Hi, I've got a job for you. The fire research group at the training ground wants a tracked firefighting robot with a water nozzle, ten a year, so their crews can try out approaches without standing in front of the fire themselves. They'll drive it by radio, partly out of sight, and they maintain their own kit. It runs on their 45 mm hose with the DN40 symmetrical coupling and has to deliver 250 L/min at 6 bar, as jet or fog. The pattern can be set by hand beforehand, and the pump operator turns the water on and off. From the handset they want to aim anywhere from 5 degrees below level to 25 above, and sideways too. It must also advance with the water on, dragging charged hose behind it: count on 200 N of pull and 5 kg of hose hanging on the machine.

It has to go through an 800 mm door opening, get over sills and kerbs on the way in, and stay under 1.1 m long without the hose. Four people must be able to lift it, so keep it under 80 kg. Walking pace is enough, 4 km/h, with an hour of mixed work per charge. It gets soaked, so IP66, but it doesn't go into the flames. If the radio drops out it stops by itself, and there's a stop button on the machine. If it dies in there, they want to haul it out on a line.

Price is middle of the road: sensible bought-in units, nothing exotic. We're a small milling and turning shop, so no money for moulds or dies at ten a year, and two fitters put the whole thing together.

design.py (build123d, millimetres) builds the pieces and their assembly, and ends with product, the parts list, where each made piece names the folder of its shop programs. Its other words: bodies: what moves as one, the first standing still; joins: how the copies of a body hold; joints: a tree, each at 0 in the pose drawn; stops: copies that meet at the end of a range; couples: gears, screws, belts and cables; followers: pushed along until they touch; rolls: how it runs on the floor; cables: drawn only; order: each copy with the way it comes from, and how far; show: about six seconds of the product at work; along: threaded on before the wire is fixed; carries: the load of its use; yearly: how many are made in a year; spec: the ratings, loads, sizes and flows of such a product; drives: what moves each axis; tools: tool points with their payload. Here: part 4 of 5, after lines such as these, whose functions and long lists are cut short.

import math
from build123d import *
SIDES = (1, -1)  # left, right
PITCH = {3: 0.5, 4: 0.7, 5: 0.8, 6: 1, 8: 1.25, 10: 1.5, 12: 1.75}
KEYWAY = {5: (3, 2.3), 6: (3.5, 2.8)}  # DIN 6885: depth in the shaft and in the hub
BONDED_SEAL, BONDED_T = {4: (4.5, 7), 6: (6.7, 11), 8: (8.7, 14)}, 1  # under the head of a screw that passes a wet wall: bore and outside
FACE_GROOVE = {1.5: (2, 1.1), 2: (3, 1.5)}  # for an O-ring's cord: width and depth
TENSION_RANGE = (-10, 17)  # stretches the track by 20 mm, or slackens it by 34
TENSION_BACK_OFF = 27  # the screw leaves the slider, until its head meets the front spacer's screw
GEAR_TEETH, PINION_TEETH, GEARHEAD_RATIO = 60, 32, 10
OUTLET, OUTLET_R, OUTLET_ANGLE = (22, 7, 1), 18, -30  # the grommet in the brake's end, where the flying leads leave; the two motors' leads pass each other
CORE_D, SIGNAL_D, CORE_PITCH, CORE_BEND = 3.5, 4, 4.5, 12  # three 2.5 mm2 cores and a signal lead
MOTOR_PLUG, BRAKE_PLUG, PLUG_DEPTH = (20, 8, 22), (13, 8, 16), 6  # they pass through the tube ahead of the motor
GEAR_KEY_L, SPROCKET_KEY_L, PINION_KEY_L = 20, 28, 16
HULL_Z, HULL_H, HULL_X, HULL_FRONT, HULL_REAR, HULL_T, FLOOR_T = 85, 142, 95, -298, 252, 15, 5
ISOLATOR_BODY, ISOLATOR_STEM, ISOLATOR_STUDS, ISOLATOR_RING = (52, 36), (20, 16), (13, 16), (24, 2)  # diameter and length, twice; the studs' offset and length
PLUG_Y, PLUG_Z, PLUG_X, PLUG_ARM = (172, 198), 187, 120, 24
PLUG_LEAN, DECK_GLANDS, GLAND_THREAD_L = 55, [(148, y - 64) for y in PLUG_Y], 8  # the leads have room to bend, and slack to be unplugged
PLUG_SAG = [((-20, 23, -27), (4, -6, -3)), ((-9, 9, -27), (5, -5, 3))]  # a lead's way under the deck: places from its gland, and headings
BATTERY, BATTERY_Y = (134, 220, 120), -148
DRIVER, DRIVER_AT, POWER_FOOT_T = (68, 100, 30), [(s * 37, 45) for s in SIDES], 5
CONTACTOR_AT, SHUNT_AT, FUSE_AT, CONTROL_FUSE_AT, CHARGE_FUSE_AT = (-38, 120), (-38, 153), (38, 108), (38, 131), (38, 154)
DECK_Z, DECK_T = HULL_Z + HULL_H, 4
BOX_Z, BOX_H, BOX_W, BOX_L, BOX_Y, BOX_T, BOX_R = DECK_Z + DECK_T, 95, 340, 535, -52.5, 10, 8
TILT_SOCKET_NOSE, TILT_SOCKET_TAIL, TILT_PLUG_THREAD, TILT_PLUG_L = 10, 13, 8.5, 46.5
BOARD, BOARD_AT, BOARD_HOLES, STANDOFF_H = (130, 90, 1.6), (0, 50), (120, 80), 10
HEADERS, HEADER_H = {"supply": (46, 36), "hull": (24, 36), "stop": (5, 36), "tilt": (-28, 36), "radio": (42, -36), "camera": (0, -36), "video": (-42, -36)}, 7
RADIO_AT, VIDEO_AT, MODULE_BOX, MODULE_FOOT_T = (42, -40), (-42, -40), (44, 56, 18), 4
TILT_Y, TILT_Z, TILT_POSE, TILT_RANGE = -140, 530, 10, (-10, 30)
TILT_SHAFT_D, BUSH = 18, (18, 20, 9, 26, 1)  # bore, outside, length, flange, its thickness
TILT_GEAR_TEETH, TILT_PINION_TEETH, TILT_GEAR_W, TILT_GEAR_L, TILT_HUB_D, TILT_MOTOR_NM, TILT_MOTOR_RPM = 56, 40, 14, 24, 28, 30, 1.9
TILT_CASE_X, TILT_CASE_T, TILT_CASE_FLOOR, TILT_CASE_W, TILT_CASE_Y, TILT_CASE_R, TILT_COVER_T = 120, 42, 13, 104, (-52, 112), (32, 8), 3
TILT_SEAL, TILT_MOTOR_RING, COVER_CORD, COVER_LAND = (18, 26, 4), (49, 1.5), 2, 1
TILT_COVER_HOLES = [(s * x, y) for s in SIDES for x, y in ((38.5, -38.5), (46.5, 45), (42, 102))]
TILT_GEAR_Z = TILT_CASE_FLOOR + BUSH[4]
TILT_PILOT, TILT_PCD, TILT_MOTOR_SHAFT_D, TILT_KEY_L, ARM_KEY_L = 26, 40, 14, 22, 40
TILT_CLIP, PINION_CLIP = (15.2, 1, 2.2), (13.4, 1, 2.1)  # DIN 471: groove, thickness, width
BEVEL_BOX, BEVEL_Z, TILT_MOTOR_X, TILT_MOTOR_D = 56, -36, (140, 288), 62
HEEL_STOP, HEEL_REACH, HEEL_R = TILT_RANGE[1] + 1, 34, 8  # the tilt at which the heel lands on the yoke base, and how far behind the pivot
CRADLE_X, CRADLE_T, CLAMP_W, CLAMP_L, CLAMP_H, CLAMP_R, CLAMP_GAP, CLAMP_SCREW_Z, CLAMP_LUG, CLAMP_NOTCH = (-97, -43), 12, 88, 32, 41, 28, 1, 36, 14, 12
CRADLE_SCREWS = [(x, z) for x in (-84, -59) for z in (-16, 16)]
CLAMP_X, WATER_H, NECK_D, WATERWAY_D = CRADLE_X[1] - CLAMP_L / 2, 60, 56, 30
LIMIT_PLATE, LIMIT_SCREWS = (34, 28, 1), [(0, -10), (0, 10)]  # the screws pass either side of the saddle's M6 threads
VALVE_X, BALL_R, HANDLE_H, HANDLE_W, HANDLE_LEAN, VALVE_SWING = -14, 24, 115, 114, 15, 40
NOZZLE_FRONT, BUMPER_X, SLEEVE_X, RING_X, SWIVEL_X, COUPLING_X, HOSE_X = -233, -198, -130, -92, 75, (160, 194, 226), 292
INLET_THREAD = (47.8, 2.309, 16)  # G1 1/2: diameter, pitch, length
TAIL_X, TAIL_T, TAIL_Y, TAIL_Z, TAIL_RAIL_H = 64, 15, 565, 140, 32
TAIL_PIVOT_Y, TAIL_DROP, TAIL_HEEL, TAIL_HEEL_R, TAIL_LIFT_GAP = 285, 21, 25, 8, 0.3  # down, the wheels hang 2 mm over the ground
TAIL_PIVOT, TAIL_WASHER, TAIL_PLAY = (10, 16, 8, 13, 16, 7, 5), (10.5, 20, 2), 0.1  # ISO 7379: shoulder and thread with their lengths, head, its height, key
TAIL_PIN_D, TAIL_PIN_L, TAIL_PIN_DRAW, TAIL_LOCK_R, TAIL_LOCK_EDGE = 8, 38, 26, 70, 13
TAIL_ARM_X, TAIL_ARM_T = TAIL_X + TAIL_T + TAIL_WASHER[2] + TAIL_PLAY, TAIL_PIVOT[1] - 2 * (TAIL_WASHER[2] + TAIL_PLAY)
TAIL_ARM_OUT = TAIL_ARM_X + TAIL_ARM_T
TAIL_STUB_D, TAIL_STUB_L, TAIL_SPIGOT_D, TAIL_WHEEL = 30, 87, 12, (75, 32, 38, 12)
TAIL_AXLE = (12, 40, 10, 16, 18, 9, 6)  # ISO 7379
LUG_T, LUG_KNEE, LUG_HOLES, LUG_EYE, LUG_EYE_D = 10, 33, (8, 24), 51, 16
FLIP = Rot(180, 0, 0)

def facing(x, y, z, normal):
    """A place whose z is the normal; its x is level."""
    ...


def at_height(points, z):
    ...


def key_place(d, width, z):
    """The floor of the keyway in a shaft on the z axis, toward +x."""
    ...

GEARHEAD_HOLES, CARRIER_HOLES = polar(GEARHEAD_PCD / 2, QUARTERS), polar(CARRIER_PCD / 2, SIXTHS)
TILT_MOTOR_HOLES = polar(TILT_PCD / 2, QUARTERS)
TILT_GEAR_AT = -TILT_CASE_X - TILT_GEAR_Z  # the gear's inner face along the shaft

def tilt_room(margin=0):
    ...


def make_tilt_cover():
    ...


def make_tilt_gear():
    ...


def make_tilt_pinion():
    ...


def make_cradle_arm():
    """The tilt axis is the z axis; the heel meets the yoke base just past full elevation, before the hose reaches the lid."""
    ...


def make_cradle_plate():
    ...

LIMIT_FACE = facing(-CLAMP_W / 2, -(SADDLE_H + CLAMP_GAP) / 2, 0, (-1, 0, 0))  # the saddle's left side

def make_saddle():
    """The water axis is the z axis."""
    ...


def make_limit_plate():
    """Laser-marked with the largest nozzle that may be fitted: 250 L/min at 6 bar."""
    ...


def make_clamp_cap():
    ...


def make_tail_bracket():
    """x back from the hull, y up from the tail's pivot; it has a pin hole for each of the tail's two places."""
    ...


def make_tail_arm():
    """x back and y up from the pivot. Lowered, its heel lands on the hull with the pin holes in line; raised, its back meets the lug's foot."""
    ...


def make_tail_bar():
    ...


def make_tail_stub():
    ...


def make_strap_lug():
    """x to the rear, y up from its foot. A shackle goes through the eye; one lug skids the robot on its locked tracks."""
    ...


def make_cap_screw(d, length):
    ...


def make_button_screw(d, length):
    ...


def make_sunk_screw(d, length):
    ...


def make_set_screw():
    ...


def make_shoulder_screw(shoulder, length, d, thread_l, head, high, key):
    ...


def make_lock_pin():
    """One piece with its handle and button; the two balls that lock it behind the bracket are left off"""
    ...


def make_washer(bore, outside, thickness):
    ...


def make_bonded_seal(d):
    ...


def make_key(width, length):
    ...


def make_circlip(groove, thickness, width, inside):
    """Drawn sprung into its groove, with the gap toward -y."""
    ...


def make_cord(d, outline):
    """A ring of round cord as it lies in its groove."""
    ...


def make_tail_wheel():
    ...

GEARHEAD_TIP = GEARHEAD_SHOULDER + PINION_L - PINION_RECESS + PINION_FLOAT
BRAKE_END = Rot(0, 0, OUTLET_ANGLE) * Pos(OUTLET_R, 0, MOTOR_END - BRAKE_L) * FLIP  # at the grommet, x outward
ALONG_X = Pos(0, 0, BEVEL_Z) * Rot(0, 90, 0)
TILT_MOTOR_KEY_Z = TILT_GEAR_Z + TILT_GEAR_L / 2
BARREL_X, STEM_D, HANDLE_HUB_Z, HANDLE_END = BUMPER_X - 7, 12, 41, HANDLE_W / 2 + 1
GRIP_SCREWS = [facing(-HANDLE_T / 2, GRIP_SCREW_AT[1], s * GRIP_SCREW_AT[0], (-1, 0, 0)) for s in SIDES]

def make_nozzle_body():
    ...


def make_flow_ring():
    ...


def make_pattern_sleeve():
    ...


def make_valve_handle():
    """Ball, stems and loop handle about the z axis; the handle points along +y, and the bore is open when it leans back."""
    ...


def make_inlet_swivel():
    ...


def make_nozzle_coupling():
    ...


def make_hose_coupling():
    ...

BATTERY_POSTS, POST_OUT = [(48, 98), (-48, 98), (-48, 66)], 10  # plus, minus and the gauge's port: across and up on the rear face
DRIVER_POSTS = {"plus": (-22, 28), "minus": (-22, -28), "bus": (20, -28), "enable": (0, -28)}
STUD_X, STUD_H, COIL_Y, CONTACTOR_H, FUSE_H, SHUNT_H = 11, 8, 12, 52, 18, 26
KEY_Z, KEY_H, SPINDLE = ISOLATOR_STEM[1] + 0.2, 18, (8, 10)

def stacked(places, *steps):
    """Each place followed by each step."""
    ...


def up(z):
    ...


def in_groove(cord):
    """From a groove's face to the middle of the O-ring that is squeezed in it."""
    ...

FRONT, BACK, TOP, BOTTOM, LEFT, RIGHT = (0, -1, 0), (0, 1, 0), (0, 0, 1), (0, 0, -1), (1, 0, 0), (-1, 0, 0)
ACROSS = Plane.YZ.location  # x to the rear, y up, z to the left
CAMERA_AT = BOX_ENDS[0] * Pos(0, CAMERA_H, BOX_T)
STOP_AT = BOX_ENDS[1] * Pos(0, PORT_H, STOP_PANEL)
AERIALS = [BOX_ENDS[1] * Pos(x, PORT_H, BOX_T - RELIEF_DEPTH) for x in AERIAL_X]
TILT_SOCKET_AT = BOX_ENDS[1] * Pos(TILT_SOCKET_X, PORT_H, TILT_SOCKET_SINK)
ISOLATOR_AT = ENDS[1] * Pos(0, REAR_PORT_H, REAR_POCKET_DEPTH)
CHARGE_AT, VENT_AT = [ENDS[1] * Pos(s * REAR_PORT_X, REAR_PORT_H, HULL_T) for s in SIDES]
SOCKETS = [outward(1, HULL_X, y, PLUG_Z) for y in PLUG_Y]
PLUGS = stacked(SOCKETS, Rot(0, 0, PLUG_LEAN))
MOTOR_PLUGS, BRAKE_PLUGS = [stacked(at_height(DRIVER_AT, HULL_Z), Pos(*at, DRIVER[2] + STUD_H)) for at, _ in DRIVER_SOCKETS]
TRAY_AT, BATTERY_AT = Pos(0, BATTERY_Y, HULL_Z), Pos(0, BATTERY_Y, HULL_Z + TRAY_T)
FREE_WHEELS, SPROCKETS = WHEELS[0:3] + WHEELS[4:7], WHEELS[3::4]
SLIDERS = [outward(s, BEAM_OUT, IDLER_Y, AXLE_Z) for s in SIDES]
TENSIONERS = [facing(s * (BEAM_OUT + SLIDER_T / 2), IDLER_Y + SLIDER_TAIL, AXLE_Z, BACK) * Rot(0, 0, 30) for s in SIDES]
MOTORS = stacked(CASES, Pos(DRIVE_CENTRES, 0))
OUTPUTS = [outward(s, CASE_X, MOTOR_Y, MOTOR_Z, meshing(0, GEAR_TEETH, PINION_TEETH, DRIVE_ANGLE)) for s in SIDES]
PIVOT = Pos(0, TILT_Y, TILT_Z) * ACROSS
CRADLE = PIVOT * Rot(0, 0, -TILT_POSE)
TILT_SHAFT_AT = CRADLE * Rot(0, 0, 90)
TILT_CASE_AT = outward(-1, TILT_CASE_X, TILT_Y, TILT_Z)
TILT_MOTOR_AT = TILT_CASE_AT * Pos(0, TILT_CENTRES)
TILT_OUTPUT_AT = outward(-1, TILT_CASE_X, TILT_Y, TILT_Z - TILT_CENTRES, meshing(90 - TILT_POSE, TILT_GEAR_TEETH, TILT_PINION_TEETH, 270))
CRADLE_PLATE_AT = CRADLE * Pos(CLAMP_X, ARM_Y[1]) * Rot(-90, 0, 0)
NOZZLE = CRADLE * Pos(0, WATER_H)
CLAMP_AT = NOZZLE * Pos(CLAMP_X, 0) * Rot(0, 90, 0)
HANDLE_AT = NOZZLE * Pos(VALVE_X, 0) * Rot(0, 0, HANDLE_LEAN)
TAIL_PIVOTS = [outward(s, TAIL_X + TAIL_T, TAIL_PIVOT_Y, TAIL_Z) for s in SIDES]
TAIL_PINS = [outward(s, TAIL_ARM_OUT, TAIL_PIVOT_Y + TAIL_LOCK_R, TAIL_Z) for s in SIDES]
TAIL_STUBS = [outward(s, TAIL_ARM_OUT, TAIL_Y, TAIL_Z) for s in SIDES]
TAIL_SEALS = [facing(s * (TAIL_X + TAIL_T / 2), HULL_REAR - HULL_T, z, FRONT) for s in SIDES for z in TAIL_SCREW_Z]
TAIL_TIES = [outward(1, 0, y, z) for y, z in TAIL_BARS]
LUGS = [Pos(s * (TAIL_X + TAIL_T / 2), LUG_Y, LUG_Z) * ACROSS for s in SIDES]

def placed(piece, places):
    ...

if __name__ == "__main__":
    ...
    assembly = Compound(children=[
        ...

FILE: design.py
        *placed(make_cap_screw(5, 16), stacked([TILT_MOTOR_AT], *at_height(TILT_MOTOR_HOLES, TILT_CASE_FLOOR - 6))),  # Tilt motor screw
        TILT_OUTPUT_AT * key_place(TILT_MOTOR_SHAFT_D, 5, TILT_MOTOR_KEY_Z).location * make_key(5, TILT_KEY_L),  # Tilt pinion key-1
        TILT_OUTPUT_AT * up(TILT_GEAR_Z) * make_tilt_pinion(),  # Tilt pinion-1
        TILT_OUTPUT_AT * up(TILT_GEAR_Z + TILT_GEAR_L) * make_circlip(*PINION_CLIP, False),  # Tilt pinion circlip-1
        TILT_SHAFT_AT * up(TILT_GEAR_AT) * FLIP * make_tilt_gear(),  # Tilt gear-1
        TILT_SHAFT_AT * up(TILT_GEAR_AT - TILT_GEAR_L) * FLIP * make_circlip(*TILT_CLIP, False),  # Tilt gear circlip-1
        TILT_CASE_AT * up(TILT_CASE_T) * in_groove(COVER_CORD) * make_cord(COVER_CORD, tilt_room(COVER_LAND + FACE_GROOVE[COVER_CORD][0] / 2)),  # Cover ring-1
        TILT_CASE_AT * up(TILT_CASE_T) * make_tilt_cover(),  # Tilt cover-1
        *placed(make_button_screw(4, 12), stacked([TILT_CASE_AT], *at_height(TILT_COVER_HOLES, TILT_CASE_T + TILT_COVER_T))),  # Cover screw
        CRADLE * make_cradle_arm(),  # Cradle arm-1
        CRADLE * facing(0, TILT_SHAFT_D / 2 - KEYWAY[6][0] + 6 + 8, 0, BACK) * make_set_screw(),  # Set screw-1
        CRADLE_PLATE_AT * make_cradle_plate(),  # Cradle plate-1
        *placed(make_sunk_screw(6, 25), stacked([CRADLE_PLATE_AT], *[Pos(x - CLAMP_X, y, CRADLE_T) for x, y in CRADLE_SCREWS])),  # Cradle screw
        CLAMP_AT * make_saddle(),  # Saddle-1
        *placed(make_cap_screw(6, 25), stacked([CRADLE_PLATE_AT], *[Pos(0, s * CLAMP_SCREW_Z) * FLIP for s in SIDES])),  # Saddle screw
        CLAMP_AT * make_clamp_cap(),  # Clamp cap-1
        *placed(make_cap_screw(6, 25), stacked([CLAMP_AT], *[facing(s * CLAMP_SCREW_Z, CLAMP_LUG, 0, BACK) for s in SIDES])),  # Clamp screw
        CLAMP_AT * LIMIT_FACE * make_limit_plate(),  # Limit plate-1
        *placed(make_button_screw(3, 6), stacked([CLAMP_AT * LIMIT_FACE], *at_height(LIMIT_SCREWS, LIMIT_PLATE[2]))),  # Limit screw
        NOZZLE * make_nozzle_body(),  # Nozzle body-1
        NOZZLE * make_flow_ring(),  # Flow ring-1
        NOZZLE * make_pattern_sleeve(),  # Pattern sleeve-1
        HANDLE_AT * make_valve_handle(),  # Valve handle-1
        *placed(make_button_screw(6, 12), stacked([HANDLE_AT], up(HANDLE_END), FLIP * up(HANDLE_END))),  # Handle screw
        *placed(make_button_screw(3, 8), stacked([HANDLE_AT], *GRIP_SCREWS)),  # Grip screw
        NOZZLE * make_inlet_swivel(),  # Inlet swivel-1
        NOZZLE * make_nozzle_coupling(),  # Nozzle coupling-1
        NOZZLE * make_hose_coupling(),  # Hose coupling-1

        *placed(make_tail_bracket(), [Pos(x, HULL_REAR, TAIL_Z) * ACROSS for x in (TAIL_X, -TAIL_X - TAIL_T)]),  # Tail bracket
        *placed(make_bonded_seal(8), TAIL_SEALS),  # Tail seal
        *placed(make_cap_screw(8, 30), stacked(TAIL_SEALS, up(BONDED_T))),  # Tail screw
        *placed(make_tail_arm(), [Pos(x, TAIL_PIVOT_Y, TAIL_Z) * ACROSS for x in (TAIL_ARM_X, -TAIL_ARM_OUT)]),  # Tail arm
        *placed(make_washer(*TAIL_WASHER), stacked(TAIL_PIVOTS, up(0), up(TAIL_PIVOT[1] - TAIL_WASHER[2]))),  # Tail washer
        *placed(make_shoulder_screw(*TAIL_PIVOT), stacked(TAIL_PIVOTS, up(TAIL_PIVOT[1]))),  # Tail pivot
        *placed(make_lock_pin(), TAIL_PINS),  # Tail pin
        *placed(make_tail_bar(), TAIL_TIES),  # Tail bar
        *placed(make_cap_screw(6, 25), stacked(TAIL_TIES, up(TAIL_ARM_OUT), FLIP * up(TAIL_ARM_OUT))),  # Bar screw
        *placed(make_tail_stub(), TAIL_STUBS),  # Tail stub
        *placed(make_washer(8.4, 23, 4), stacked(TAIL_STUBS, up(-TAIL_ARM_T) * FLIP)),  # Stub washer
        *placed(make_cap_screw(8, 20), stacked(TAIL_STUBS, up(-TAIL_ARM_T - 4) * FLIP)),  # Stub screw
        *placed(make_tail_wheel(), stacked(TAIL_STUBS, up(TAIL_STUB_L + 1))),  # Tail wheel
        *placed(make_shoulder_screw(*TAIL_AXLE), stacked(TAIL_STUBS, up(TAIL_STUB_L + TAIL_AXLE[1]))),  # Tail axle
        *placed(make_strap_lug(), LUGS),  # Strap lug
        *placed(make_button_screw(6, 25), stacked(LUGS, *[facing(x, LUG_T, 0, BACK) for x in LUG_HOLES])),  # Lug screw
    ])


# ---------------------------------------------------------------- product

ALLOY, SHEET, STAINLESS, GEAR_STEEL = "aluminium 6061-T6", "aluminium 5052-H32", "stainless steel 303", "alloy steel 42CrMo4"
BLACK = "black anodised"
GEARMOTOR = "brushless motor 24 V 400 W 3000 rpm with Hall sensors, 2 N m spring-applied brake and planetary gearbox 10:1, 60 mm, flying leads out of its rear end"
TILT_UNIT = "right-angle planetary gearbox motor 24 V 20 W, 30 N m at 1.9 rpm, with brake, encoder and limit switches, IP66"
FOG_NOZZLE = "fog nozzle 250 L/min at 6 bar with ball valve and swivel inlet G1 1/2"
COUPLING = "DN40 symmetrical coupling pair, G1 1/2 male to a tail with ferrule for 45 mm fire hose"
ISOLATOR = "battery master switch for a 20 mm hole, M8 studs, 48 V 150 A, IP67"
STOP = "sealed mushroom stop switch for a 22 mm hole, latching, 1 NC, 24 V 6 A, IP67"
TILT_SOCKET = "M12 A panel socket with pigtail and nut, rear mount, 12 pins, keyed, 30 V, 1.5 A, IP67"
AERIAL = "elbow whip aerial with sealed SMA bulkhead and nut, IP67"


def point(place, x=0, y=0, z=0):
    return [round(v, 3) for v in (place * Pos(x, y, z)).position]


def made(material, finish, *names):
    return {name: {"folder": name.lower().replace(" ", "_"), "material": material, "finish": finish} for name in names}


def standard(sizes):
    return {name: {"bought": size, "finish": "stainless steel"} for size, names in sizes.items() for name in names}


def unit(name, material, finish, grams, *threads):
    return {"bought": name, "material": material, "finish": finish, "grams": grams, **({"threads": list(threads)} if threads else {})}


def circlip(name, grams):
    return {**unit(name, "spring steel", "blackened spring steel", grams), "flexible": True}


def thread(male, d, pitch, start, end, at=(0, 0)):
    return {"male": male, "d": d, "pitch": pitch, "from": [*at, start], "to": [*at, end]}


def thread_at(place, d, pitch, depth):
    """A female thread down from a place."""
    return {"male": False, "d": d, "pitch": pitch, "from": point(place), "to": point(place, z=-depth)}


def inlet_thread(male):
    return {"male": male, "d": INLET_THREAD[0], "pitch": INLET_THREAD[1], "from": [COUPLING_X[0], 0, 0], "to": [COUPLING_X[0] - INLET_THREAD[2], 0, 0]}


PIECES = {
    **made(ALLOY, "aluminium", "Floor", "Hull side left", "Hull side right", "Hull front", "Hull rear", "Bezel", "Lid", "Beam", "Beam spacer", "Upright", "Upright boss", "Link", "Slider",
           "Tension block", "Axle boss", "Hub", "Hub cap", "Wheel dish", "Sprocket", "Motor tube", "Gear case", "Bearing carrier", "Turret plate", "Post", "Yoke base", "Cheek", "Cradle arm",
           "Cradle plate", "Saddle", "Clamp cap", "Tail arm", "Tail bar", "Keeper", "Guide pin", "Hub ring", "Hub spacer", "Tail bracket", "Strap lug"),
    **made(ALLOY, BLACK, "Box side", "Box front", "Box rear", "Tilt case", "Tilt cover", "Tail stub"),
    **made(SHEET, "aluminium", "Deck", "Battery tray", "Battery strap"),
    **made(SHEET, BLACK, "Limit plate"),
    **made(STAINLESS, "stainless steel", "Stub axle"),
    **made("stainless steel 420", "stainless steel", "Drive shaft"),
    **made(STAINLESS, "stainless steel", "Drive spacer", "Shaft cap", "Tilt shaft"),
    **made(GEAR_STEEL, "steel", "Drive gear", "Drive pinion", "Tilt gear", "Tilt pinion"),
    **made("foam", "black foam", "Battery pad"),
    **made("FR4", "green plastic", "Controller board"),
    **standard({
        "ISO4762 M3x8": ["Camera screw"], "ISO4762 M4x8": ["Module screw"], "ISO4762 M4x10": ["Power screw"], "ISO4762 M5x16": ["Gearhead screw", "Tilt motor screw"],
        "ISO4762 M5x25": ["Case screw"], "ISO4762 M6x16": ["Link screw"], "ISO4762 M6x20": ["Hull screw", "Carrier screw", "Tilt case screw"],
        "ISO4762 M6x25": ["Tube screw", "Mount screw", "Cheek screw", "Saddle screw", "Clamp screw", "Bar screw"], "ISO4762 M6x30": ["Block screw"], "ISO4762 M6x60": ["Case bolt"],
        "ISO4762 M8x20": ["Stub screw"], "ISO4762 M8x30": ["Spacer screw", "Tail screw"], "ISO4762 M8x35": ["Guide screw"], "ISO4762 M8x45": ["Boss screw"],
        "ISO7380 M3x6": ["Board screw", "Limit screw"], "ISO7380 M3x8": ["Latch screw", "Grip screw"], "ISO7380 M4x10": ["Key screw"], "ISO7380 M4x12": ["Keeper screw", "Wall screw", "Cover screw"], "ISO7380 M4x16": ["Lid screw", "Bezel screw"],
        "ISO7089 M5": ["Strap washer"], "ISO7040 M5": ["Strap nut"], "STUD M5x20": ["Strap stud"], "ISO7380 M5x12": ["Pinion screw"], "ISO7380 M6x25": ["Lug screw"], "ISO7380 M6x12": ["Handle screw"], "ISO7380 M6x16": ["Dish screw", "Pin screw"],
        "ISO7380 M8x30": ["Upright screw"], "ISO10642 M5x16": ["Floor screw"], "ISO10642 M6x20": ["Plate screw"], "ISO10642 M6x25": ["Cradle screw"], "ISO10642 M8x25": ["Post screw"],
        "ISO4017 M10x65": ["Tension screw"], "ISO4035 M10": ["Tension nut"], "ISO7040 M12": ["Axle nut"], "ISO4026 M6x8": ["Set screw"], "ISO2338 6x16": ["Case dowel", "Tube dowel", "Hull dowel", "Cheek dowel", "Tilt case dowel"],
        "BEARING 6202": ["Hub bearing inner", "Hub bearing outer"], "BEARING 6204": ["Drive bearing inner", "Drive bearing outer"]}),  # stainless, sealed on both sides
    "Hub screw": {"bought": "ISO7380 M8x20", "finish": "blackened steel"},
    "Shaft screw": {"bought": "ISO10642 M8x20", "finish": "blackened steel"},
    "Corner screw": {"bought": "ISO4762 M4x12", "finish": "blackened steel"},
    "Lid washer": {"bought": "NYLON M4", "finish": "black plastic"},  # seals a hole that passes inside the cord
    "Tail washer": {"bought": "NYLON M10", "finish": "black plastic"},
    "Gland": {"bought": "GLAND M12"},
    "Gland nut": unit("lock nut M12 x 1.5 for a cable gland", "brass, nickel plated", "chrome", 2, thread(False, 12, 1.5, 0, 3)),
    "Window ring": {"bought": "ORING 38x2"},
    "Aerial ring": {"bought": "ORING 8x1.5"},
    "Isolator ring": {"bought": "ORING 24x2"},
    "Tilt motor ring": {"bought": "ORING 49x1.5"},
    "Cover ring": unit("O-ring 128 x 2, NBR", "rubber NBR", "black rubber", 1.6),
    **{name: unit(f"bonded seal M{d}, {BONDED_SEAL[d][0]} x {BONDED_SEAL[d][1]} x {BONDED_T}, nitrile, 400 bar", "stainless steel 304", "stainless steel", grams) for name, d, grams in (
        ("Keeper seal", 4, 0.15), ("Pin seal", 6, 0.4), ("Tilt case seal", 6, 0.4), ("Spacer seal", 8, 0.6), ("Tail seal", 8, 0.6))},
    "Hull gasket": unit("sealing cord 3.5 mm, closed-cell EPDM foam, spliced to a ring", "foam", "black foam", 7),
    "Tube ring": unit("O-ring 64 x 2, NBR", "rubber NBR", "black rubber", 0.8),
    "Lid cord": unit("sealing cord 3.5 mm, closed-cell EPDM foam, spliced to a ring", "foam", "black foam", 8),
    "Shaft seal": unit("rotary shaft seal 28 x 40 x 7, type AS, nbr", "rubber", "black rubber", 12),
    "Tilt shaft seal": unit("rotary shaft seal 18 x 26 x 4, type AS, nbr", "rubber", "black rubber", 3),
    "Bush": unit("flanged plain bush 18 x 20 x 9, flange 26, plastic", "filled pa6 with solid lubricant", "dark grey plastic", 1),
    "Buffer": unit("rubber bump stop 15 x 20 with M4 stud", "rubber", "black rubber", 7, thread(True, 4, 0.7, 0, -10)),
    "Axle washer": unit("heavy clamping washer DIN 6340 M12, 35 x 5, hardened", "steel C45", "zinc steel", 32),
    "Guide washer": unit("large washer ISO7093 M8, 24 x 2", "stainless steel 304", "stainless steel", 6),
    "Stub washer": unit("heavy clamping washer DIN 6340 M8, 23 x 4, hardened", "steel C45", "zinc steel", 11),
    "Pinion washer": unit("penny washer M5, 20 x 1.5", "stainless steel 304", "stainless steel", 3.5),
    "Hub circlip": circlip("bore circlip DIN 472 35 x 1.5, groove 37 x 1.6", 3.3),
    "Carrier circlip": circlip("bore circlip DIN 472 47 x 1.75, groove 49.5 x 1.85", 6.5),
    "Tilt gear circlip": circlip("shaft circlip DIN 471 16 x 1, groove 15.2 x 1.1", 0.8),
    "Tilt pinion circlip": circlip("shaft circlip DIN 471 14 x 1, groove 13.4 x 1.1", 0.7),
    **{name: unit(f"parallel key DIN6885 A {w} x {w} x {length}, steel C45", "steel C45", "bright steel", round(w * w * length * 0.0074, 1)) for name, w, length in (
        ("Pinion key", 5, PINION_KEY_L), ("Gear key", 6, GEAR_KEY_L), ("Sprocket key", 6, SPROCKET_KEY_L), ("Arm key", 6, ARM_KEY_L), ("Tilt key", 5, TILT_KEY_L), ("Tilt pinion key", 5, TILT_KEY_L))},
    "Standoff": unit("male-female hexagon standoff M3 x 10 + 4, brass", "brass", "brass", 2, thread(True, 3, 0.5, 0, -DECK_T), thread(False, 3, 0.5, STANDOFF_H, STANDOFF_H - 7)),
    "Latch": unit("toggle latch 60 x 27, sprung bail that pulls 200 N over 2 mm, safety catch, stainless, 600 N", "stainless steel 304", "stainless steel", 24),
    "Tail wheel": unit("solid wheel 75 x 32, bore 12, plain bearing, rubber tread on nylon, 50 kg", "pa6", "black plastic", 123),
    **{name: unit(f"shoulder screw ISO7379 {shoulder} x {length}, M{d}", "stainless steel 304", "stainless steel", grams, thread(True, d, PITCH[d], -length, -length - thread_l))
       for name, (shoulder, length, d, thread_l, *_), grams in (("Tail axle", TAIL_AXLE, 58), ("Tail pivot", TAIL_PIVOT, 24))},
    "Tail pin": unit("ball lock pin 8 x 30, T handle, stainless, 28 kN double shear", "stainless steel 304", "stainless steel", 29),
    "Track": unit("rubber track 100 wide, 75 lugs at 20 mm, endless steel cords", "rubber", "black rubber", 2900),
    "Gearhead": unit(GEARMOTOR, "steel", "steel", 650, *[thread(False, 5, 0.8, 0, -11, at) for at in GEARHEAD_HOLES]),
    "Gearhead output": unit(GEARMOTOR, "steel", "steel", 250, thread(False, 5, 0.8, GEARHEAD_TIP, GEARHEAD_TIP - 14)),
    "Motor stator": unit(GEARMOTOR, "aluminium, iron and copper", "black paint", 850),
    "Motor rotor": unit(GEARMOTOR, "steel", "steel", 380),
    "Motor brake": unit(GEARMOTOR, "steel", "zinc steel", 320),
    "Motor plug": unit("three-pole motor plug MR60, keyed, 30 A, 60 A peak", "pa66 and brass", "yellow plastic", 7),
    "Brake plug": unit("eight-way plug of 3 mm pitch for brake and Hall sensors, keyed, latching, 5 A", "pa66", "black plastic", 3),
    "Tilt gearbox": unit(TILT_UNIT, "aluminium and steel", "aluminium", 1350, *[thread(False, 5, 0.8, 0, -12, at) for at in TILT_MOTOR_HOLES]),
    "Tilt motor": unit(TILT_UNIT, "steel and copper", "black paint", 1100),
    "Tilt output": unit(TILT_UNIT, "steel", "steel", 230),
    "Nozzle body": unit(FOG_NOZZLE, "hard anodised aluminium", BLACK, 950),
    "Flow ring": unit(FOG_NOZZLE, "aluminium", "aluminium", 110),
    "Pattern sleeve": unit(FOG_NOZZLE, "aluminium", "black plastic", 450),
    "Valve handle": unit(FOG_NOZZLE, "pa6", "black plastic", 190, *[thread(False, 6, 1, s * HANDLE_END, s * (HANDLE_END - 14)) for s in SIDES], *[thread_at(place, 3, 0.5, 10) for place in GRIP_SCREWS]),
    "Inlet swivel": unit(FOG_NOZZLE, "hard anodised aluminium", BLACK, 350, inlet_thread(False)),
    "Nozzle coupling": unit(COUPLING, "aluminium", "aluminium", 200, inlet_thread(True)),
    "Hose coupling": unit(COUPLING, "aluminium", "aluminium", 330),
    "Battery": unit("LiFePO4 battery 25.6 V 25 Ah with protection board, thermistor and charge gauge on RS-485, 80 A peak", "cells in an ABS case", "blue plastic", 5600),
    "Motor driver": unit("brushless motor driver 24 V 40 A with enable input, brake terminals and RS-485", "aluminium", "red anodised", 260),
    "Contactor": unit("sealed contactor 100 A with precharge, coil 24 V 3 W", "pa6", "black plastic", 190),
    "Fuse": unit("MIDI fuse 60 A 58 V in its holder", "pa6", "orange plastic", 45),
    "Control fuse": unit("blade fuse 7.5 A 58 V in its holder", "pa6", "brown plastic", 30),
    "Charge fuse": unit("blade fuse 10 A 58 V in its holder", "pa6", "red plastic", 30),
    "Shunt regulator": unit("shunt regulator 30 V with 2 ohm brake resistor, 50 W on a metal floor, 450 W peak", "aluminium", "gold anodised", 80),
    "Isolator key": unit(ISOLATOR, "pa6", "red plastic", 14),
    "Isolator nut": unit(ISOLATOR, "pa6", "grey plastic", 4, thread(False, ISOLATOR_STEM[0], 1.5, 0, 6)),
    "Isolator contacts": unit(ISOLATOR, "pa6 and copper", "black plastic", 150, thread(True, ISOLATOR_STEM[0], 1.5, 0, ISOLATOR_STEM[1]), thread_at(up(KEY_Z + SPINDLE[1]), 4, 0.7, 9)),
    "Stop button": unit(STOP, "pa6", "red plastic", 28, thread(True, 22, 1.5, 0, -13)),
    "Stop nut": unit(STOP, "pa6", "grey plastic", 4, thread(False, 22, 1.5, 0, 6)),
    "Stop contacts": unit(STOP, "pa6", "grey plastic", 28),
    "Socket": unit("M12 panel socket, keyed, 63 V 12 A, IP67", "brass, nickel plated", "black plastic", 21, thread(True, 16, 1.5, 0, -HULL_T), thread(False, 12, 1, 4, -5)),
    "Plug": unit("M12 angled cable plug, keyed, 63 V 12 A, IP67", "pa66", "black plastic", 22, thread(True, 12, 1, 4, -4.5)),
    "Tilt socket": unit(TILT_SOCKET, "brass, nickel plated", "chrome", 21, thread(True, 16, 1.5, 0, TILT_SOCKET_NOSE), thread(False, 12, 1, 1, TILT_SOCKET_NOSE)),
    "Tilt socket nut": unit(TILT_SOCKET, "brass, nickel plated", "chrome", 2.8, thread(False, 16, 1.5, 0, 3)),
    "Tilt plug": unit("M12 A straight cable plug, 12 pins, keyed, 30 V, 1.5 A, IP67", "pa66", "black plastic", 23, thread(True, 12, 1, 0, -TILT_PLUG_THREAD)),
    "Socket cap": unit("screw cap for an M12 socket, IP67", "pa66", "black plastic", 2, thread(True, 12, 1, 4, -4.5)),
    "Vent": unit("pressure-equalising vent M12 x 1.5, IP68", "pa6", "grey plastic", 3, thread(True, 12, 1.5, 0, -8)),
    "Aerial": unit(AERIAL, "pa6", "black plastic", 16, thread(True, 6.3, 0.7, 0, -14)),
    "Aerial nut": unit(AERIAL, "brass", "brass", 0.5, thread(False, 6.3, 0.7, 0, 2.5)),
    "Camera": unit("colour video camera module 12 V 2 W", "aluminium", "black paint", 70),
    "Window": unit("toughened glass disc 42 x 4", "glass", "clear", 14),
    "Radio receiver": unit("two-way radio control receiver 2.4 GHz with CRSF and telemetry, 5 V 0.5 W", "ABS", "grey plastic", 55),
    "Video transmitter": unit("video transmitter 5.8 GHz, 12 V 3 W", "aluminium", "blue anodised", 75),
}


def nth(k, *kinds):
    """The copies of the k-th side, wheel or end; a kind is a name, or a name and how many each has."""
    return [f"{name}-{k * per + i + 1}" for name, per in ((kind, 1) if isinstance(kind, str) else kind for kind in kinds) for i in range(per)]


def one(*kinds):
    return nth(0, *kinds)


def way(place, x, y, z):
    return [round(v, 5) for v in (place * Pos(x, y, z)).position - place.position]


def hinge(name, on, moves, place, axis=LEFT, **more):
    return {"name": name, "type": "hinge", "on": on, "moves": moves, "at": point(place), "axis": axis, **more}


def put(copies, start=None, travel=30):
    return {"put": copies, "from": start, "travel": travel} if start else {"put": copies}


def group(name, *steps):
    return {"group": name, "steps": list(steps)}


HAND = ("left", "right")
PINS_IN, PINS_OUT = [{f"{hand} tail pin": drawn for hand in HAND} for drawn in (0, TAIL_PIN_DRAW)]
WATER, OFF_WATER = way(NOZZLE, 1, 0, 0), way(NOZZLE, 0, 1, 0)
BODIES, JOINTS, JOINS, COUPLES, STOPS, FOLLOWERS = {"frame": []}, [], [], [], [], []

# The seams of hull, box walls, tubes and gear cases get flange sealant, and every screw in a tapped hole but the lid's and the
# tensioners' gets a sealing thread locker; both gear cases and the tilt case are greased. These films are no pieces
# Bushes and shaft seals are sold oversize for their H7 bores, and are drawn as they sit

BODIES["tail"] = one(("Tail arm", 2), ("Tail bar", 2), ("Bar screw", 4), ("Tail stub", 2), ("Stub washer", 2), ("Stub screw", 2), ("Tail axle", 2))
JOINTS.append(hinge("tail", "frame", "tail", TAIL_PIVOTS[0], range=[-TAIL_DROP, 0], after=PINS_OUT, holds_by=one("Tail pin", "Tail bracket")))
STOPS.append({"joint": "tail", "at": -TAIL_DROP, "between": one("Tail arm", "Hull rear")})

for k, (hand, side) in enumerate(zip(HAND, SIDES)):
    BODIES[f"{hand} sprocket"] = nth(k, "Sprocket", "Drive shaft", "Drive gear", "Gear key", "Sprocket key", "Drive spacer", ("Drive bearing inner", 2), ("Shaft cap", 2), ("Shaft screw", 2)) + nth(4 * k + 3, ("Wheel dish", 2), ("Dish screw", 6))
    BODIES[f"{hand} pinion"] = nth(k, "Gearhead output", "Drive pinion", "Pinion key", "Pinion washer", "Pinion screw")
    BODIES[f"{hand} rotor"] = nth(k, "Motor rotor")
    BODIES[f"{hand} slider"] = nth(k, "Slider", "Guide washer", "Guide screw") + nth(3 * k, "Stub axle", "Axle washer", "Axle nut", ("Hub bearing inner", 2), "Hub spacer", "Hub cap", "Hub screw")
    BODIES[f"{hand} tension screw"] = nth(k, "Tension screw")
    BODIES[f"{hand} tail wheel"] = nth(k, "Tail wheel")
    BODIES[f"{hand} tail pin"] = nth(k, "Tail pin")
    JOINTS += [
        hinge(f"{hand} drive", "frame", f"{hand} sprocket", SPROCKETS[k]),
        hinge(f"{hand} pinion", "frame", f"{hand} pinion", MOTORS[k]),
        hinge(f"{hand} rotor", "frame", f"{hand} rotor", MOTORS[k]),
        {"name": f"{hand} tension screw", "type": "screw", "on": "frame", "moves": f"{hand} tension screw", "at": point(TENSIONERS[k]), "axis": BACK, "pitch": PITCH[10], "range": [360 * t / PITCH[10] for t in (TENSION_RANGE[0], TENSION_BACK_OFF)]},
        {"name": f"{hand} tensioner", "type": "slide", "on": "frame", "moves": f"{hand} slider", "at": point(SLIDERS[k]), "axis": BACK, "range": TENSION_RANGE, "holds_by": nth(3 * k, "Axle washer") + nth(k, "Beam")},
        {"name": f"{hand} tail pin", "type": "slide", "on": "tail", "moves": f"{hand} tail pin", "at": point(TAIL_PINS[k]), "axis": (side, 0, 0), "range": [0, TAIL_PIN_L], "comes_out": True},
        hinge(f"{hand} tail wheel", "tail", f"{hand} tail wheel", TAIL_STUBS[k] * up(TAIL_STUB_L + TAIL_WHEEL[2] / 2))]
    COUPLES += [
        {"follows": f"{hand} pinion", "drive": f"{hand} drive", "ratio": -GEAR_TEETH / PINION_TEETH, "between": nth(k, "Drive pinion", "Drive gear")},
        {"follows": f"{hand} rotor", "drive": f"{hand} pinion", "ratio": GEARHEAD_RATIO, "between": nth(k, "Motor rotor", "Gearhead output"), "unit": True}]
    FOLLOWERS.append({"joint": f"{hand} tensioner", "between": nth(k, "Slider", "Tension screw"), "pushed": True})
    STOPS += [{"joint": f"{hand} tensioner", "at": end, "between": nth(3 * k, "Stub axle") + nth(k, "Beam")} for end in TENSION_RANGE]
    JOINS += [[copy, f"Drive shaft-{k + 1}", "press"] for copy in nth(k, ("Drive bearing inner", 2))]
    JOINS += [[f"Shaft seal-{k + 1}", f"Bearing carrier-{k + 1}", "press"]]
    JOINS += [[copy, f"Gear case-{k + 1}", "press"] for copy in nth(k, ("Case dowel", 2))]
    JOINS += [[copy, f"Motor tube-{k + 1}", "press"] for copy in nth(k, ("Tube dowel", 2), ("Hull dowel", 2))]
    JOINS += [[copy, f"Motor driver-{k + 1}", "press"] for copy in nth(k, "Motor plug", "Brake plug")]  # pushed on to their sprung contacts
    for i, name in enumerate(("idler", "front road wheel", "rear road wheel")):
        name, hub = f"{hand} {name}", 3 * k + i
        BODIES[name] = nth(hub, "Hub", ("Hub bearing outer", 2), "Hub ring", "Hub circlip") + nth(4 * k + i, ("Wheel dish", 2), ("Dish screw", 6))
        JOINTS.append(hinge(name, "frame" if i else f"{hand} slider", name, FREE_WHEELS[hub]))
        COUPLES.append({"follows": name, "drive": f"{hand} drive", "between": [f"Wheel dish-{8 * k + 2 * i + 1}", f"Wheel dish-{8 * k + 7}"], "belt": f"Track-{k + 1}"})
        JOINS += [[copy, f"Hub-{hub + 1}", "press"] for copy in nth(hub, ("Hub bearing outer", 2))]

BODIES["cradle"] = one("Cradle arm", "Tilt shaft", "Arm key", "Tilt key", "Tilt gear", "Tilt gear circlip", "Set screw", "Cradle plate", ("Cradle screw", 4), "Saddle", ("Saddle screw", 2), "Clamp cap", ("Clamp screw", 2), "Limit plate", ("Limit screw", 2), "Nozzle body", "Flow ring")
BODIES["tilt pinion"] = one("Tilt output", "Tilt pinion", "Tilt pinion key", "Tilt pinion circlip")
BODIES["valve"] = one("Valve handle", ("Handle screw", 2), ("Grip screw", 2))
BODIES["pattern sleeve"] = one("Pattern sleeve")
BODIES["inlet"] = one("Inlet swivel", "Nozzle coupling", "Hose coupling")
VALVE_OPEN, VALVE_SHUT = -VALVE_SWING - HANDLE_LEAN, VALVE_SWING - HANDLE_LEAN
JOINTS += [
    # The gearmotor's limit switches end the tilt's range. Just past them the arm lands on its heel or on the buffers, so hose and coupling stay off the lid
    hinge("tilt", "frame", "cradle", PIVOT, RIGHT, range=[end - TILT_POSE for end in TILT_RANGE]),
    hinge("tilt pinion", "frame", "tilt pinion", TILT_MOTOR_AT, RIGHT),
    # Valve and pattern are set by hand, and stay by the friction of the nozzle's own seats and rings
    hinge("valve", "cradle", "valve", HANDLE_AT, range=[VALVE_OPEN, VALVE_SHUT], holds_by=one("Valve handle", "Nozzle body")),
    hinge("pattern", "cradle", "pattern sleeve", NOZZLE * Pos(BUMPER_X, 0), WATER, range=[0, 90], holds_by=one("Pattern sleeve", "Nozzle body")),
    hinge("inlet swivel", "cradle", "inlet", NOZZLE * Pos(SWIVEL_X, 0), WATER)]
STOPS.append({"joint": "tilt", "at": HEEL_STOP - TILT_POSE, "between": one("Cradle arm", "Yoke base")})
COUPLES.append({"follows": "tilt pinion", "drive": "tilt", "ratio": -TILT_GEAR_TEETH / TILT_PINION_TEETH, "between": one("Tilt pinion", "Tilt gear")})
JOINS += [["Bush-1", "Cheek-1", "press"], ["Bush-2", "Cheek-2", "press"], ["Bush-3", "Tilt case-1", "press"], ["Tilt shaft seal-1", "Tilt case-1", "press"],
          ["Nozzle body-1", "Clamp cap-1", "clamp"], ["Battery pad-1", "Battery strap-1", "glue"]]
JOINS += [[copy, f"Cheek-{k + 1}", "press"] for k in (0, 1) for copy in nth(k, ("Cheek dowel", 2))]

JOINS += [[copy, "Yoke base-1", "press"] for copy in one(("Tilt case dowel", 2))]
JOINS += [[copy, "Floor-1", "press"] for copy in one(("Strap stud", 4))]


def hull_steps(k):
    """A hull side with all that is screwed to it from inside."""
    hand, out, inside = HAND[k], (SIDES[k], 0, 0), (-SIDES[k], 0, 0)
    return [
        group(f"{hand} tube", put(nth(k, "Motor tube")), put(nth(k, ("Tube dowel", 2)), out), put(nth(k, ("Hull dowel", 2)), inside), {"put": nth(k, "Tube ring"), "in_place": "opened"}),
        group(f"{hand} side", put([f"Hull side {hand}-1"]), put([f"@{hand} tube"], out), put(nth(k, ("Tube screw", 4)), inside), put(nth(k, ("Beam spacer", 2)), out), put(nth(k, ("Spacer seal", 2)), inside),
              put(nth(k, ("Spacer screw", 4))[::2], inside, 40), put(nth(k, "Upright"), out), put(nth(k, "Upright boss"), FRONT), put(nth(k, "Boss screw"), out, 50))]


def drive_steps(k):
    """Drive and side frame, while the hull is still open."""
    hand, out, inside = HAND[k], (SIDES[k], 0, 0), (-SIDES[k], 0, 0)
    bearings = [nth(2 * k + i, "Drive bearing inner", "Drive bearing outer") for i in (0, 1)]
    caps, screws, links, link_screws = nth(k, ("Shaft cap", 2)), nth(k, ("Shaft screw", 2)), nth(k, ("Link", 2)), nth(k, ("Link screw", 4))
    return [
        group(f"{hand} drive", put(nth(k, "Gear case")), put(nth(k, ("Case dowel", 2)), out), put(nth(k, "Gearhead", "Gearhead output", "Motor stator", "Motor rotor", "Motor brake"), inside, 60),
              put(nth(k, ("Gearhead screw", 4)), out, 45), put(nth(k, "Pinion key"), way(OUTPUTS[k], 1, 0, 0), 6), put(nth(k, "Drive pinion"), out, 40), put(nth(k, "Pinion washer"), out), put(nth(k, "Pinion screw"), out)),
        put([f"@{hand} drive"], out, 180), put(nth(k, ("Mount screw", 2)), out, 50), put(nth(k, "Motor plug", "Brake plug"), TOP, 100),
        group(f"{hand} shaft", put(nth(k, "Drive shaft")), put(bearings[0], inside, 80), put(nth(k, "Drive spacer"), inside, 80), put(bearings[1], inside, 50), put(nth(k, "Gear key"), BACK, 10)),
        group(f"{hand} carrier", put(nth(k, "Bearing carrier")), put([f"@{hand} shaft"], inside, 130), put(nth(k, "Carrier circlip"), inside, 40), put(nth(k, "Shaft seal"), out, 70), put(nth(k, "Sprocket key"), BACK, 10)),
        group(f"{hand} beam", put(nth(k, "Beam")), put([f"@{hand} carrier"], out, 50), put(nth(k, ("Carrier screw", 6)), out), put(nth(k, "Drive gear"), inside), put(caps[:1], inside), put(screws[:1], inside),
              put(nth(k, "Tension block"), out), put(nth(k, ("Block screw", 2)), out, 40), put(nth(k, "Slider"), out), put(nth(k, "Guide washer"), inside), put(nth(k, "Guide screw"), inside, 40),
              group(f"{hand} tensioner", put(nth(k, "Tension screw")), put(nth(k, "Tension nut"), FRONT, 55)), put([f"@{hand} tensioner"], BACK, 50),
              put(nth(k, ("Axle boss", 2)), out), put(nth(k, ("Stub axle", 3)), out, 70), put(nth(k, ("Axle washer", 3)), inside), put(nth(k, ("Axle nut", 3)), inside)),
        put([f"@{hand} beam"], out, 60), put(nth(k, ("Case bolt", 2), ("Case screw", 4)), out, 70), put(nth(k, ("Spacer screw", 4))[1::2], out, 40),
        put(links[:1], BOTTOM), put(link_screws[:2], BOTTOM), put(links[1:], FRONT), put(link_screws[2:], TOP, 70), put(nth(k, ("Upright screw", 2)), out, 40)]


def wheel_steps(k):
    hand, out, inside = HAND[k], (SIDES[k], 0, 0), (-SIDES[k], 0, 0)
    caps, screws, steps = nth(k, ("Shaft cap", 2)), nth(k, ("Shaft screw", 2)), []
    for i in range(4):
        wheel, hub, name = 4 * k + i, 3 * k + i, f"{hand} wheel {i + 1}"
        dishes = [step for j, start in enumerate((out, inside)) for step in (put(nth(2 * wheel + j, "Wheel dish"), start), put(nth(2 * wheel + j, ("Dish screw", 3)), start, 50))]
        if i < 3:
            rings = [nth(2 * hub + j, "Hub bearing inner", "Hub bearing outer") for j in (0, 1)]
            steps += [group(name, put(nth(hub, "Hub")), put(rings[0], out, 40), put(nth(hub, "Hub ring"), out), put(nth(hub, "Hub spacer"), out), put(rings[1], out), put(nth(hub, "Hub circlip"), out), *dishes),
                      put([f"@{name}"], out, 70), put(nth(hub, "Hub cap"), out, 40), put(nth(hub, "Hub screw"), out, 50)]
        else:
            steps += [group(name, put(nth(k, "Sprocket")), *dishes), put([f"@{name}"], out, 70), put(caps[1:], out, 40), put(screws[1:], out, 50)]
    # The track is endless: with the idler drawn back, it is rolled on over one end wheel and then the other
    return steps + [{"put": nth(k, "Track"), "in_place": "wound"}]


def tail_steps(k):
    hand, out, inside = HAND[k], (SIDES[k], 0, 0), (-SIDES[k], 0, 0)
    return [
        group(f"{hand} bracket", put(nth(k, "Tail bracket")), put(nth(k, "Strap lug"), TOP), put(nth(k, ("Lug screw", 2)), TOP)),
        group(f"{hand} tail", put(nth(k, "Tail arm")), put(nth(k, "Tail stub"), out), put(nth(k, "Stub washer"), inside), put(nth(k, "Stub screw"), inside),
              put(nth(k, "Tail wheel"), out), put(nth(k, "Tail axle"), out, 60))]


def pivot_steps(k):
    out = (SIDES[k], 0, 0)
    return [put(nth(2 * k + 1, "Tail washer"), out, 20), put(nth(k, "Tail pivot"), out, 35), put(nth(k, "Tail pin"), out, 45)]


TILT_KEY_WAY, BELOW_WATER = way(TILT_SHAFT_AT, 1, 0, 0), way(NOZZLE, 0, -1, 0)
ORDER = [
    *hull_steps(0), *hull_steps(1), *tail_steps(0), *tail_steps(1),
    group("tail", put(["@left tail"]), put(one(("Tail bar", 2)), RIGHT), put(one(("Bar screw", 4))[::2], LEFT), put(["@right tail"], RIGHT), put(one(("Bar screw", 4))[1::2], RIGHT)),
    group("rear", put(one("Hull rear")), put(["@left bracket", "@right bracket"], BACK), put(one(("Tail seal", 4)), FRONT), put(one(("Tail screw", 4)), FRONT, 40),
          put(["Socket-3", "Vent-1"], BACK), put(one("Socket cap"), BACK),
          put(one("Isolator ring"), FRONT), put(one("Isolator contacts"), FRONT, 40), put(one("Isolator nut"), BACK), put(one("Isolator key"), BACK), put(one("Key screw"), BACK)),
    put(one("Floor")), put(one(("Strap stud", 4)), BOTTOM), put(["@left side", "@right side"], TOP), put(one("Hull front"), FRONT), put(["@rear"], BACK, 60),
    put(one(("Hull screw", 8)), FRONT), put(one(("Hull screw", 14))[8:], BACK), put(one(("Floor screw", 16)), BOTTOM), put(one(("Socket", 2)), LEFT),
    put(["Tail washer-1"], LEFT), put(["Tail washer-3"], RIGHT), put(["@tail"], BACK, 140), *pivot_steps(0), *pivot_steps(1),
    put(one("Battery tray"), TOP, 150), put(one("Battery"), TOP, 150), group("strap", put(one("Battery strap")), put(one("Battery pad"), BOTTOM, 130)), put(["@strap"], TOP, 150),
    put(one(("Strap washer", 4)), TOP, 150), put(one(("Strap nut", 4)), TOP, 150),
    put(one(("Motor driver", 2), "Contactor", "Shunt regulator", "Fuse", "Control fuse", "Charge fuse"), TOP, 150), put(one(("Power screw", 18)), TOP, 150),
    *drive_steps(0), *drive_steps(1), put(one("Hull gasket"), TOP),
    group("camera wall", put(one("Box front")), put(one("Window ring"), FRONT), put(one("Window"), FRONT), put(one("Bezel"), FRONT), put(one(("Bezel screw", 4)), FRONT), put(one("Camera"), BACK), put(one(("Camera screw", 2)), BACK, 50)),
    group("rear wall", put(one("Box rear")), put(one(("Aerial ring", 2)), BACK), put(one("Stop button", ("Aerial", 2)) + ["Vent-2"], BACK), put(one("Stop nut", ("Aerial nut", 2), "Tilt socket"), FRONT),
          put(one("Stop contacts"), FRONT), put(one("Tilt socket nut"), BACK)),
    group("box", put(one("Deck")), put(one(("Keeper", 8), ("Guide pin", 4)), BOTTOM), put(one(("Keeper seal", 16), ("Pin seal", 4)), TOP), put(one(("Keeper screw", 16), ("Pin screw", 4)), TOP),
          put(one(("Gland", 2), ("Standoff", 4), "Radio receiver", "Video transmitter"), TOP), put(one(("Gland nut", 2)), BOTTOM), put(one(("Module screw", 4), "Controller board"), TOP), put(one(("Board screw", 4)), TOP),
          put(one(("Box side", 2)), TOP), put(["@camera wall"], FRONT, 50), put(["@rear wall"], TOP, 100), put(nth(0, ("Corner screw", 4)), LEFT), put(nth(1, ("Corner screw", 4)), RIGHT), put(one(("Wall screw", 20)), BOTTOM)),
    put(["@box"], TOP, 60),
    *[step for k, side in enumerate(SIDES) for step in ({"put": nth(k, ("Latch", 4)), "path": [[0, 0, 6], [30 * side, 0, 0]]}, put(nth(k, ("Latch screw", 8)), (side, 0, 0)))],
    put(one(("Plug", 2)), LEFT), *wheel_steps(0), *wheel_steps(1),
    put(one("Lid cord"), TOP), put(one("Lid"), TOP),
    *[put(one((name, last))[first:], start) for first, last, start in ((0, 10, LEFT), (10, 20, RIGHT), (20, 24, FRONT), (24, 28, BACK)) for name in ("Lid washer", "Lid screw")],
    *[group(f"{HAND[k]} cheek", put(nth(k, "Cheek")), put(nth(k, "Bush"), (-side, 0, 0)), put(nth(k, ("Cheek dowel", 2)), BOTTOM)) for k, side in enumerate(SIDES)],
    group("pivot", put(one("Tilt shaft")), put(one("Arm key"), TILT_KEY_WAY, 10), put(one("Cradle arm"), LEFT, 80), put(one("Set screw"), OFF_WATER),
          put(one("Cradle plate"), OFF_WATER), put(one(("Cradle screw", 4)), OFF_WATER), put(one("Saddle"), OFF_WATER), put(one(("Saddle screw", 2)), BELOW_WATER),
          put(one("Limit plate"), LEFT), put(one(("Limit screw", 2)), LEFT),
          put(["@left cheek"], LEFT), put(["@right cheek"], RIGHT, 130)),
    group("tilt drive", put(one("Tilt case")), put(["Bush-3"], RIGHT), put(one("Tilt shaft seal", "Tilt motor ring"), LEFT), put(one("Tilt gearbox", "Tilt motor", "Tilt output"), LEFT, 50), put(one(("Tilt motor screw", 4)), RIGHT, 50)),
    group("yoke", put(one("Yoke base")), put(one(("Buffer", 2)), TOP), put(one(("Tilt case dowel", 2)), RIGHT)),
    group("turret", put(one("Post")), put(["@yoke"], TOP), put(nth(1, ("Post screw", 4)), TOP), put(["@pivot"], TOP), put(one(("Cheek screw", 4)), BOTTOM),
          put(one("Turret plate"), BOTTOM), put(one(("Post screw", 4)), BOTTOM)),
    put(["@turret"], TOP), put(one(("Plate screw", 6)), TOP),
    put(["@tilt drive"], RIGHT, 90), put(one(("Tilt case seal", 2)), RIGHT, 50), put(one(("Tilt case screw", 2)), RIGHT, 50),
    put(one("Tilt key"), TILT_KEY_WAY, 6), put(one("Tilt pinion key"), way(TILT_OUTPUT_AT, 1, 0, 0), 6), put(one("Tilt gear"), RIGHT), put(one("Tilt pinion"), RIGHT), put(one("Tilt gear circlip", "Tilt pinion circlip"), RIGHT),
    put(one("Cover ring"), RIGHT), put(one("Tilt cover"), RIGHT), put(one(("Cover screw", 6)), RIGHT), put(one("Tilt plug"), BACK),
    group("nozzle", put(one("Nozzle body", "Flow ring", "Pattern sleeve", "Valve handle", "Inlet swivel")), put(one(("Grip screw", 2)), way(HANDLE_AT, -1, 0, 0), 12), put(["Handle screw-1"], LEFT), put(["Handle screw-2"], RIGHT)),
    put(["@nozzle"], OFF_WATER, 70),
    {"put": one("Clamp cap"), "path": [way(NOZZLE, 0, 2, 0), way(NOZZLE, -12, 0, 0), way(NOZZLE, 0, 38, 0), way(NOZZLE, -30, 0, 0), way(NOZZLE, 0, 90, 0)]}, put(one(("Clamp screw", 2)), OFF_WATER, 60),
    put(one("Nozzle coupling", "Hose coupling"), WATER)]


def cable(d, colour, *stations):
    """Stations on the frame: a point, or a point and the direction there."""
    return {"d": d, "finish": f"{colour} plastic", "through": [["frame", *(station if len(station) == 2 else [station])] for station in stations]}


def battery_post(k):
    return point(BATTERY_AT, BATTERY_POSTS[k][0], BATTERY[1] / 2 + POST_OUT, BATTERY_POSTS[k][1]), BACK


def driver_post(k, name, heading):
    return point(Pos(*DRIVER_AT[k], HULL_Z), *DRIVER_POSTS[name], DRIVER[2] + STUD_H), heading


def stud(at, height, x, y, heading):
    return point(Pos(*at, HULL_Z), x, y, height + STUD_H), heading


def motor_leads(k, over):
    """Three cores and the signal lead turn outward in the gap between the motors, and arch over to their plugs on the driver."""
    ends = [point(MOTOR_PLUGS[k], x, 0, MOTOR_PLUG[2] - PLUG_DEPTH) for x in (6, 0, -6)] + [point(BRAKE_PLUGS[k], z=BRAKE_PLUG[2] - PLUG_DEPTH)]
    leads = []
    for i, (end, (d, colour)) in enumerate(zip(ends, 3 * [(CORE_D, "orange")] + [(SIGNAL_D, "grey")])):
        outlet = MOTORS[k] * BRAKE_END * Pos(0, SIDES[k] * (1.5 - i) * CORE_PITCH, OUTLET[2])
        turned = point(outlet, CORE_BEND, 0, CORE_BEND), way(outlet, 1, 0, 0)
        leads.append(cable(d, colour, (point(outlet), way(outlet, 0, 0, 1)), turned, (point(Pos(*over), -i * CORE_PITCH), FRONT), (end, BOTTOM)))
    return leads


def isolator_stud(side, heading):
    return point(ISOLATOR_AT, -side * ISOLATOR_STUDS[0], 0, -ISOLATOR_BODY[1] - ISOLATOR_STUDS[1]), heading


def header(name, heading, pin=0):
    return point(Pos(*BOARD_AT, BOX_Z + STANDOFF_H) * Pos(pin, 0), *HEADERS[name], BOARD[2] + HEADER_H), heading


def module_post(at, x, heading):
    return point(Pos(*at, BOX_Z), x, 20, MODULE_BOX[2] + STUD_H), heading


CONTACTOR_IN, CONTACTOR_OUT = stud(CONTACTOR_AT, CONTACTOR_H, STUD_X, 0, BOTTOM), stud(CONTACTOR_AT, CONTACTOR_H, -STUD_X, 0, TOP)
SOCKET_ENDS = [(point(place, z=-HULL_T), RIGHT) for place in SOCKETS]
TILT_LEAD = point(TILT_MOTOR_AT * ALONG_X, z=TILT_MOTOR_X[1] + 10)
CABLES = [
    cable(6, "red", battery_post(0), ((49, 50, 185), BACK), stud(FUSE_AT, FUSE_H, STUD_X, 0, BOTTOM)),
    cable(6, "red", stud(FUSE_AT, FUSE_H, -STUD_X, 0, TOP), ((26, 150, 185), BACK), isolator_stud(1, BACK)),
    cable(6, "red", isolator_stud(-1, FRONT), ((-22, 155, 186), FRONT), CONTACTOR_IN),
    cable(6, "red", CONTACTOR_OUT, ((-14, 92, 172), (2, -1, 0)), driver_post(0, "plus", BOTTOM)),
    cable(6, "red", CONTACTOR_OUT, ((-56, 98, 166), FRONT), driver_post(1, "plus", BOTTOM)),
    cable(6, "black", battery_post(1), ((-14, 4, 182), (2, 1, 0)), driver_post(0, "minus", BOTTOM)),
    cable(6, "black", battery_post(1), driver_post(1, "minus", BOTTOM)),
    cable(4, "red", CONTACTOR_OUT, ((-52, 136, 161), (-1, 6, 0)), stud(SHUNT_AT, SHUNT_H, -STUD_X, 0, BOTTOM)),
    cable(4, "black", stud(SHUNT_AT, SHUNT_H, STUD_X, 0, (1, 0, 1)), ((-3, 125, 134), FRONT), ((0, 55, 140), FRONT), driver_post(0, "minus", BOTTOM)),
    *motor_leads(0, (48, 100, 172)), *motor_leads(1, (-4, 102, 186)),
    cable(4, "red", (point(CHARGE_AT, z=-HULL_T), FRONT), ((0, 180, 202), LEFT), ((50, 158, 160), BOTTOM), stud(CHARGE_FUSE_AT, FUSE_H, STUD_X, 0, BOTTOM)),
    cable(4, "red", stud(CHARGE_FUSE_AT, FUSE_H, -STUD_X, 0, TOP), ((27, 158, 155), TOP), isolator_stud(1, BACK)),
    cable(2.5, "grey", (point(CHARGE_AT, z=-HULL_T), FRONT), ((0, 186, 214), LEFT), (SOCKET_ENDS[1][0], LEFT)),
    cable(4, "grey", battery_post(2), driver_post(1, "bus", BOTTOM)),
    cable(4, "black", (point(CHARGE_AT, z=-HULL_T), FRONT), ((-52, 150, 205), FRONT), ((-60, 60, 195), FRONT), driver_post(1, "minus", BOTTOM)),
    cable(4, "red", (CONTACTOR_IN[0], TOP), ((-6, 122, 160), LEFT), stud(CONTROL_FUSE_AT, FUSE_H, -STUD_X, 0, (1, 0, -3))),
    cable(3, "red", stud(CONTROL_FUSE_AT, FUSE_H, STUD_X, 0, (-1, 0, 2)), ((35, 134, 165), TOP), (SOCKET_ENDS[0][0], LEFT)),
    cable(3, "black", SOCKET_ENDS[0], ((30, 100, 205), FRONT), driver_post(0, "minus", BOTTOM)),
    *[cable(4, "grey", SOCKET_ENDS[1], ((x, 120, 210), FRONT), ((x - 2, 60, 198), FRONT), driver_post(0, name, BOTTOM)) for x, name in ((62, "bus"), (42, "enable"))],
    *[cable(4, "grey", driver_post(0, name, TOP), ((x, 30, 158), RIGHT), driver_post(1, name, BOTTOM)) for x, name in ((20, "bus"), (0, "enable"))],
    *[cable(2.5, "grey", SOCKET_ENDS[1], ((0, 160 + y / 2, 214), (-1, -1, 0)), stud(CONTACTOR_AT, CONTACTOR_H, 0, y, BOTTOM)) for y in (-COIL_Y, COIL_Y)],
    *[cable(6, "black", (point(plug, 0, PLUG_ARM, PLUG_X - HULL_X), way(plug, 0, 1, 0)), *[(point(Pos(x, y, BOX_Z), *at), heading) for at, heading in PLUG_SAG],
            ((x, y, BOX_Z - GLAND_THREAD_L), TOP), ((x, y, BOX_Z + 26), TOP), ((middle, y / 2 + 40, 305), (-3, -1, 0)), header(name, BOTTOM))
      for plug, (x, y), middle, name in zip(PLUGS, DECK_GLANDS, (98, 86), ("supply", "hull"))],
    *[cable(2.5, "red", (point(STOP_AT, x, 0, -47), FRONT), header("stop", BOTTOM, pin)) for x, pin in ((-STUD_X, 4), (STUD_X, -4))],
    cable(6, "black", (TILT_LEAD, BACK), ((-78, 335, 355), BOTTOM), (point(TILT_SOCKET_AT, z=TILT_SOCKET_NOSE + TILT_PLUG_L), FRONT)),
    cable(6, "black", (point(TILT_SOCKET_AT, z=-TILT_SOCKET_TAIL), FRONT), ((-42, 125, 285), (1, -2, 0)), header("tilt", BOTTOM)),
    cable(4, "black", (point(CAMERA_AT, z=-BOX_T - 32), BACK), ((0, -40, 278), BACK), header("camera", BOTTOM)),
    cable(3, "black", module_post(RADIO_AT, -10, TOP), ((37, -3, 274), BACK), header("radio", BOTTOM)),
    cable(3, "black", module_post(VIDEO_AT, 10, TOP), ((-37, -3, 274), BACK), header("video", BOTTOM)),
    cable(3, "black", module_post(RADIO_AT, 10, TOP), ((100, 60, 284), BACK), (point(AERIALS[0], z=-14), BACK)),
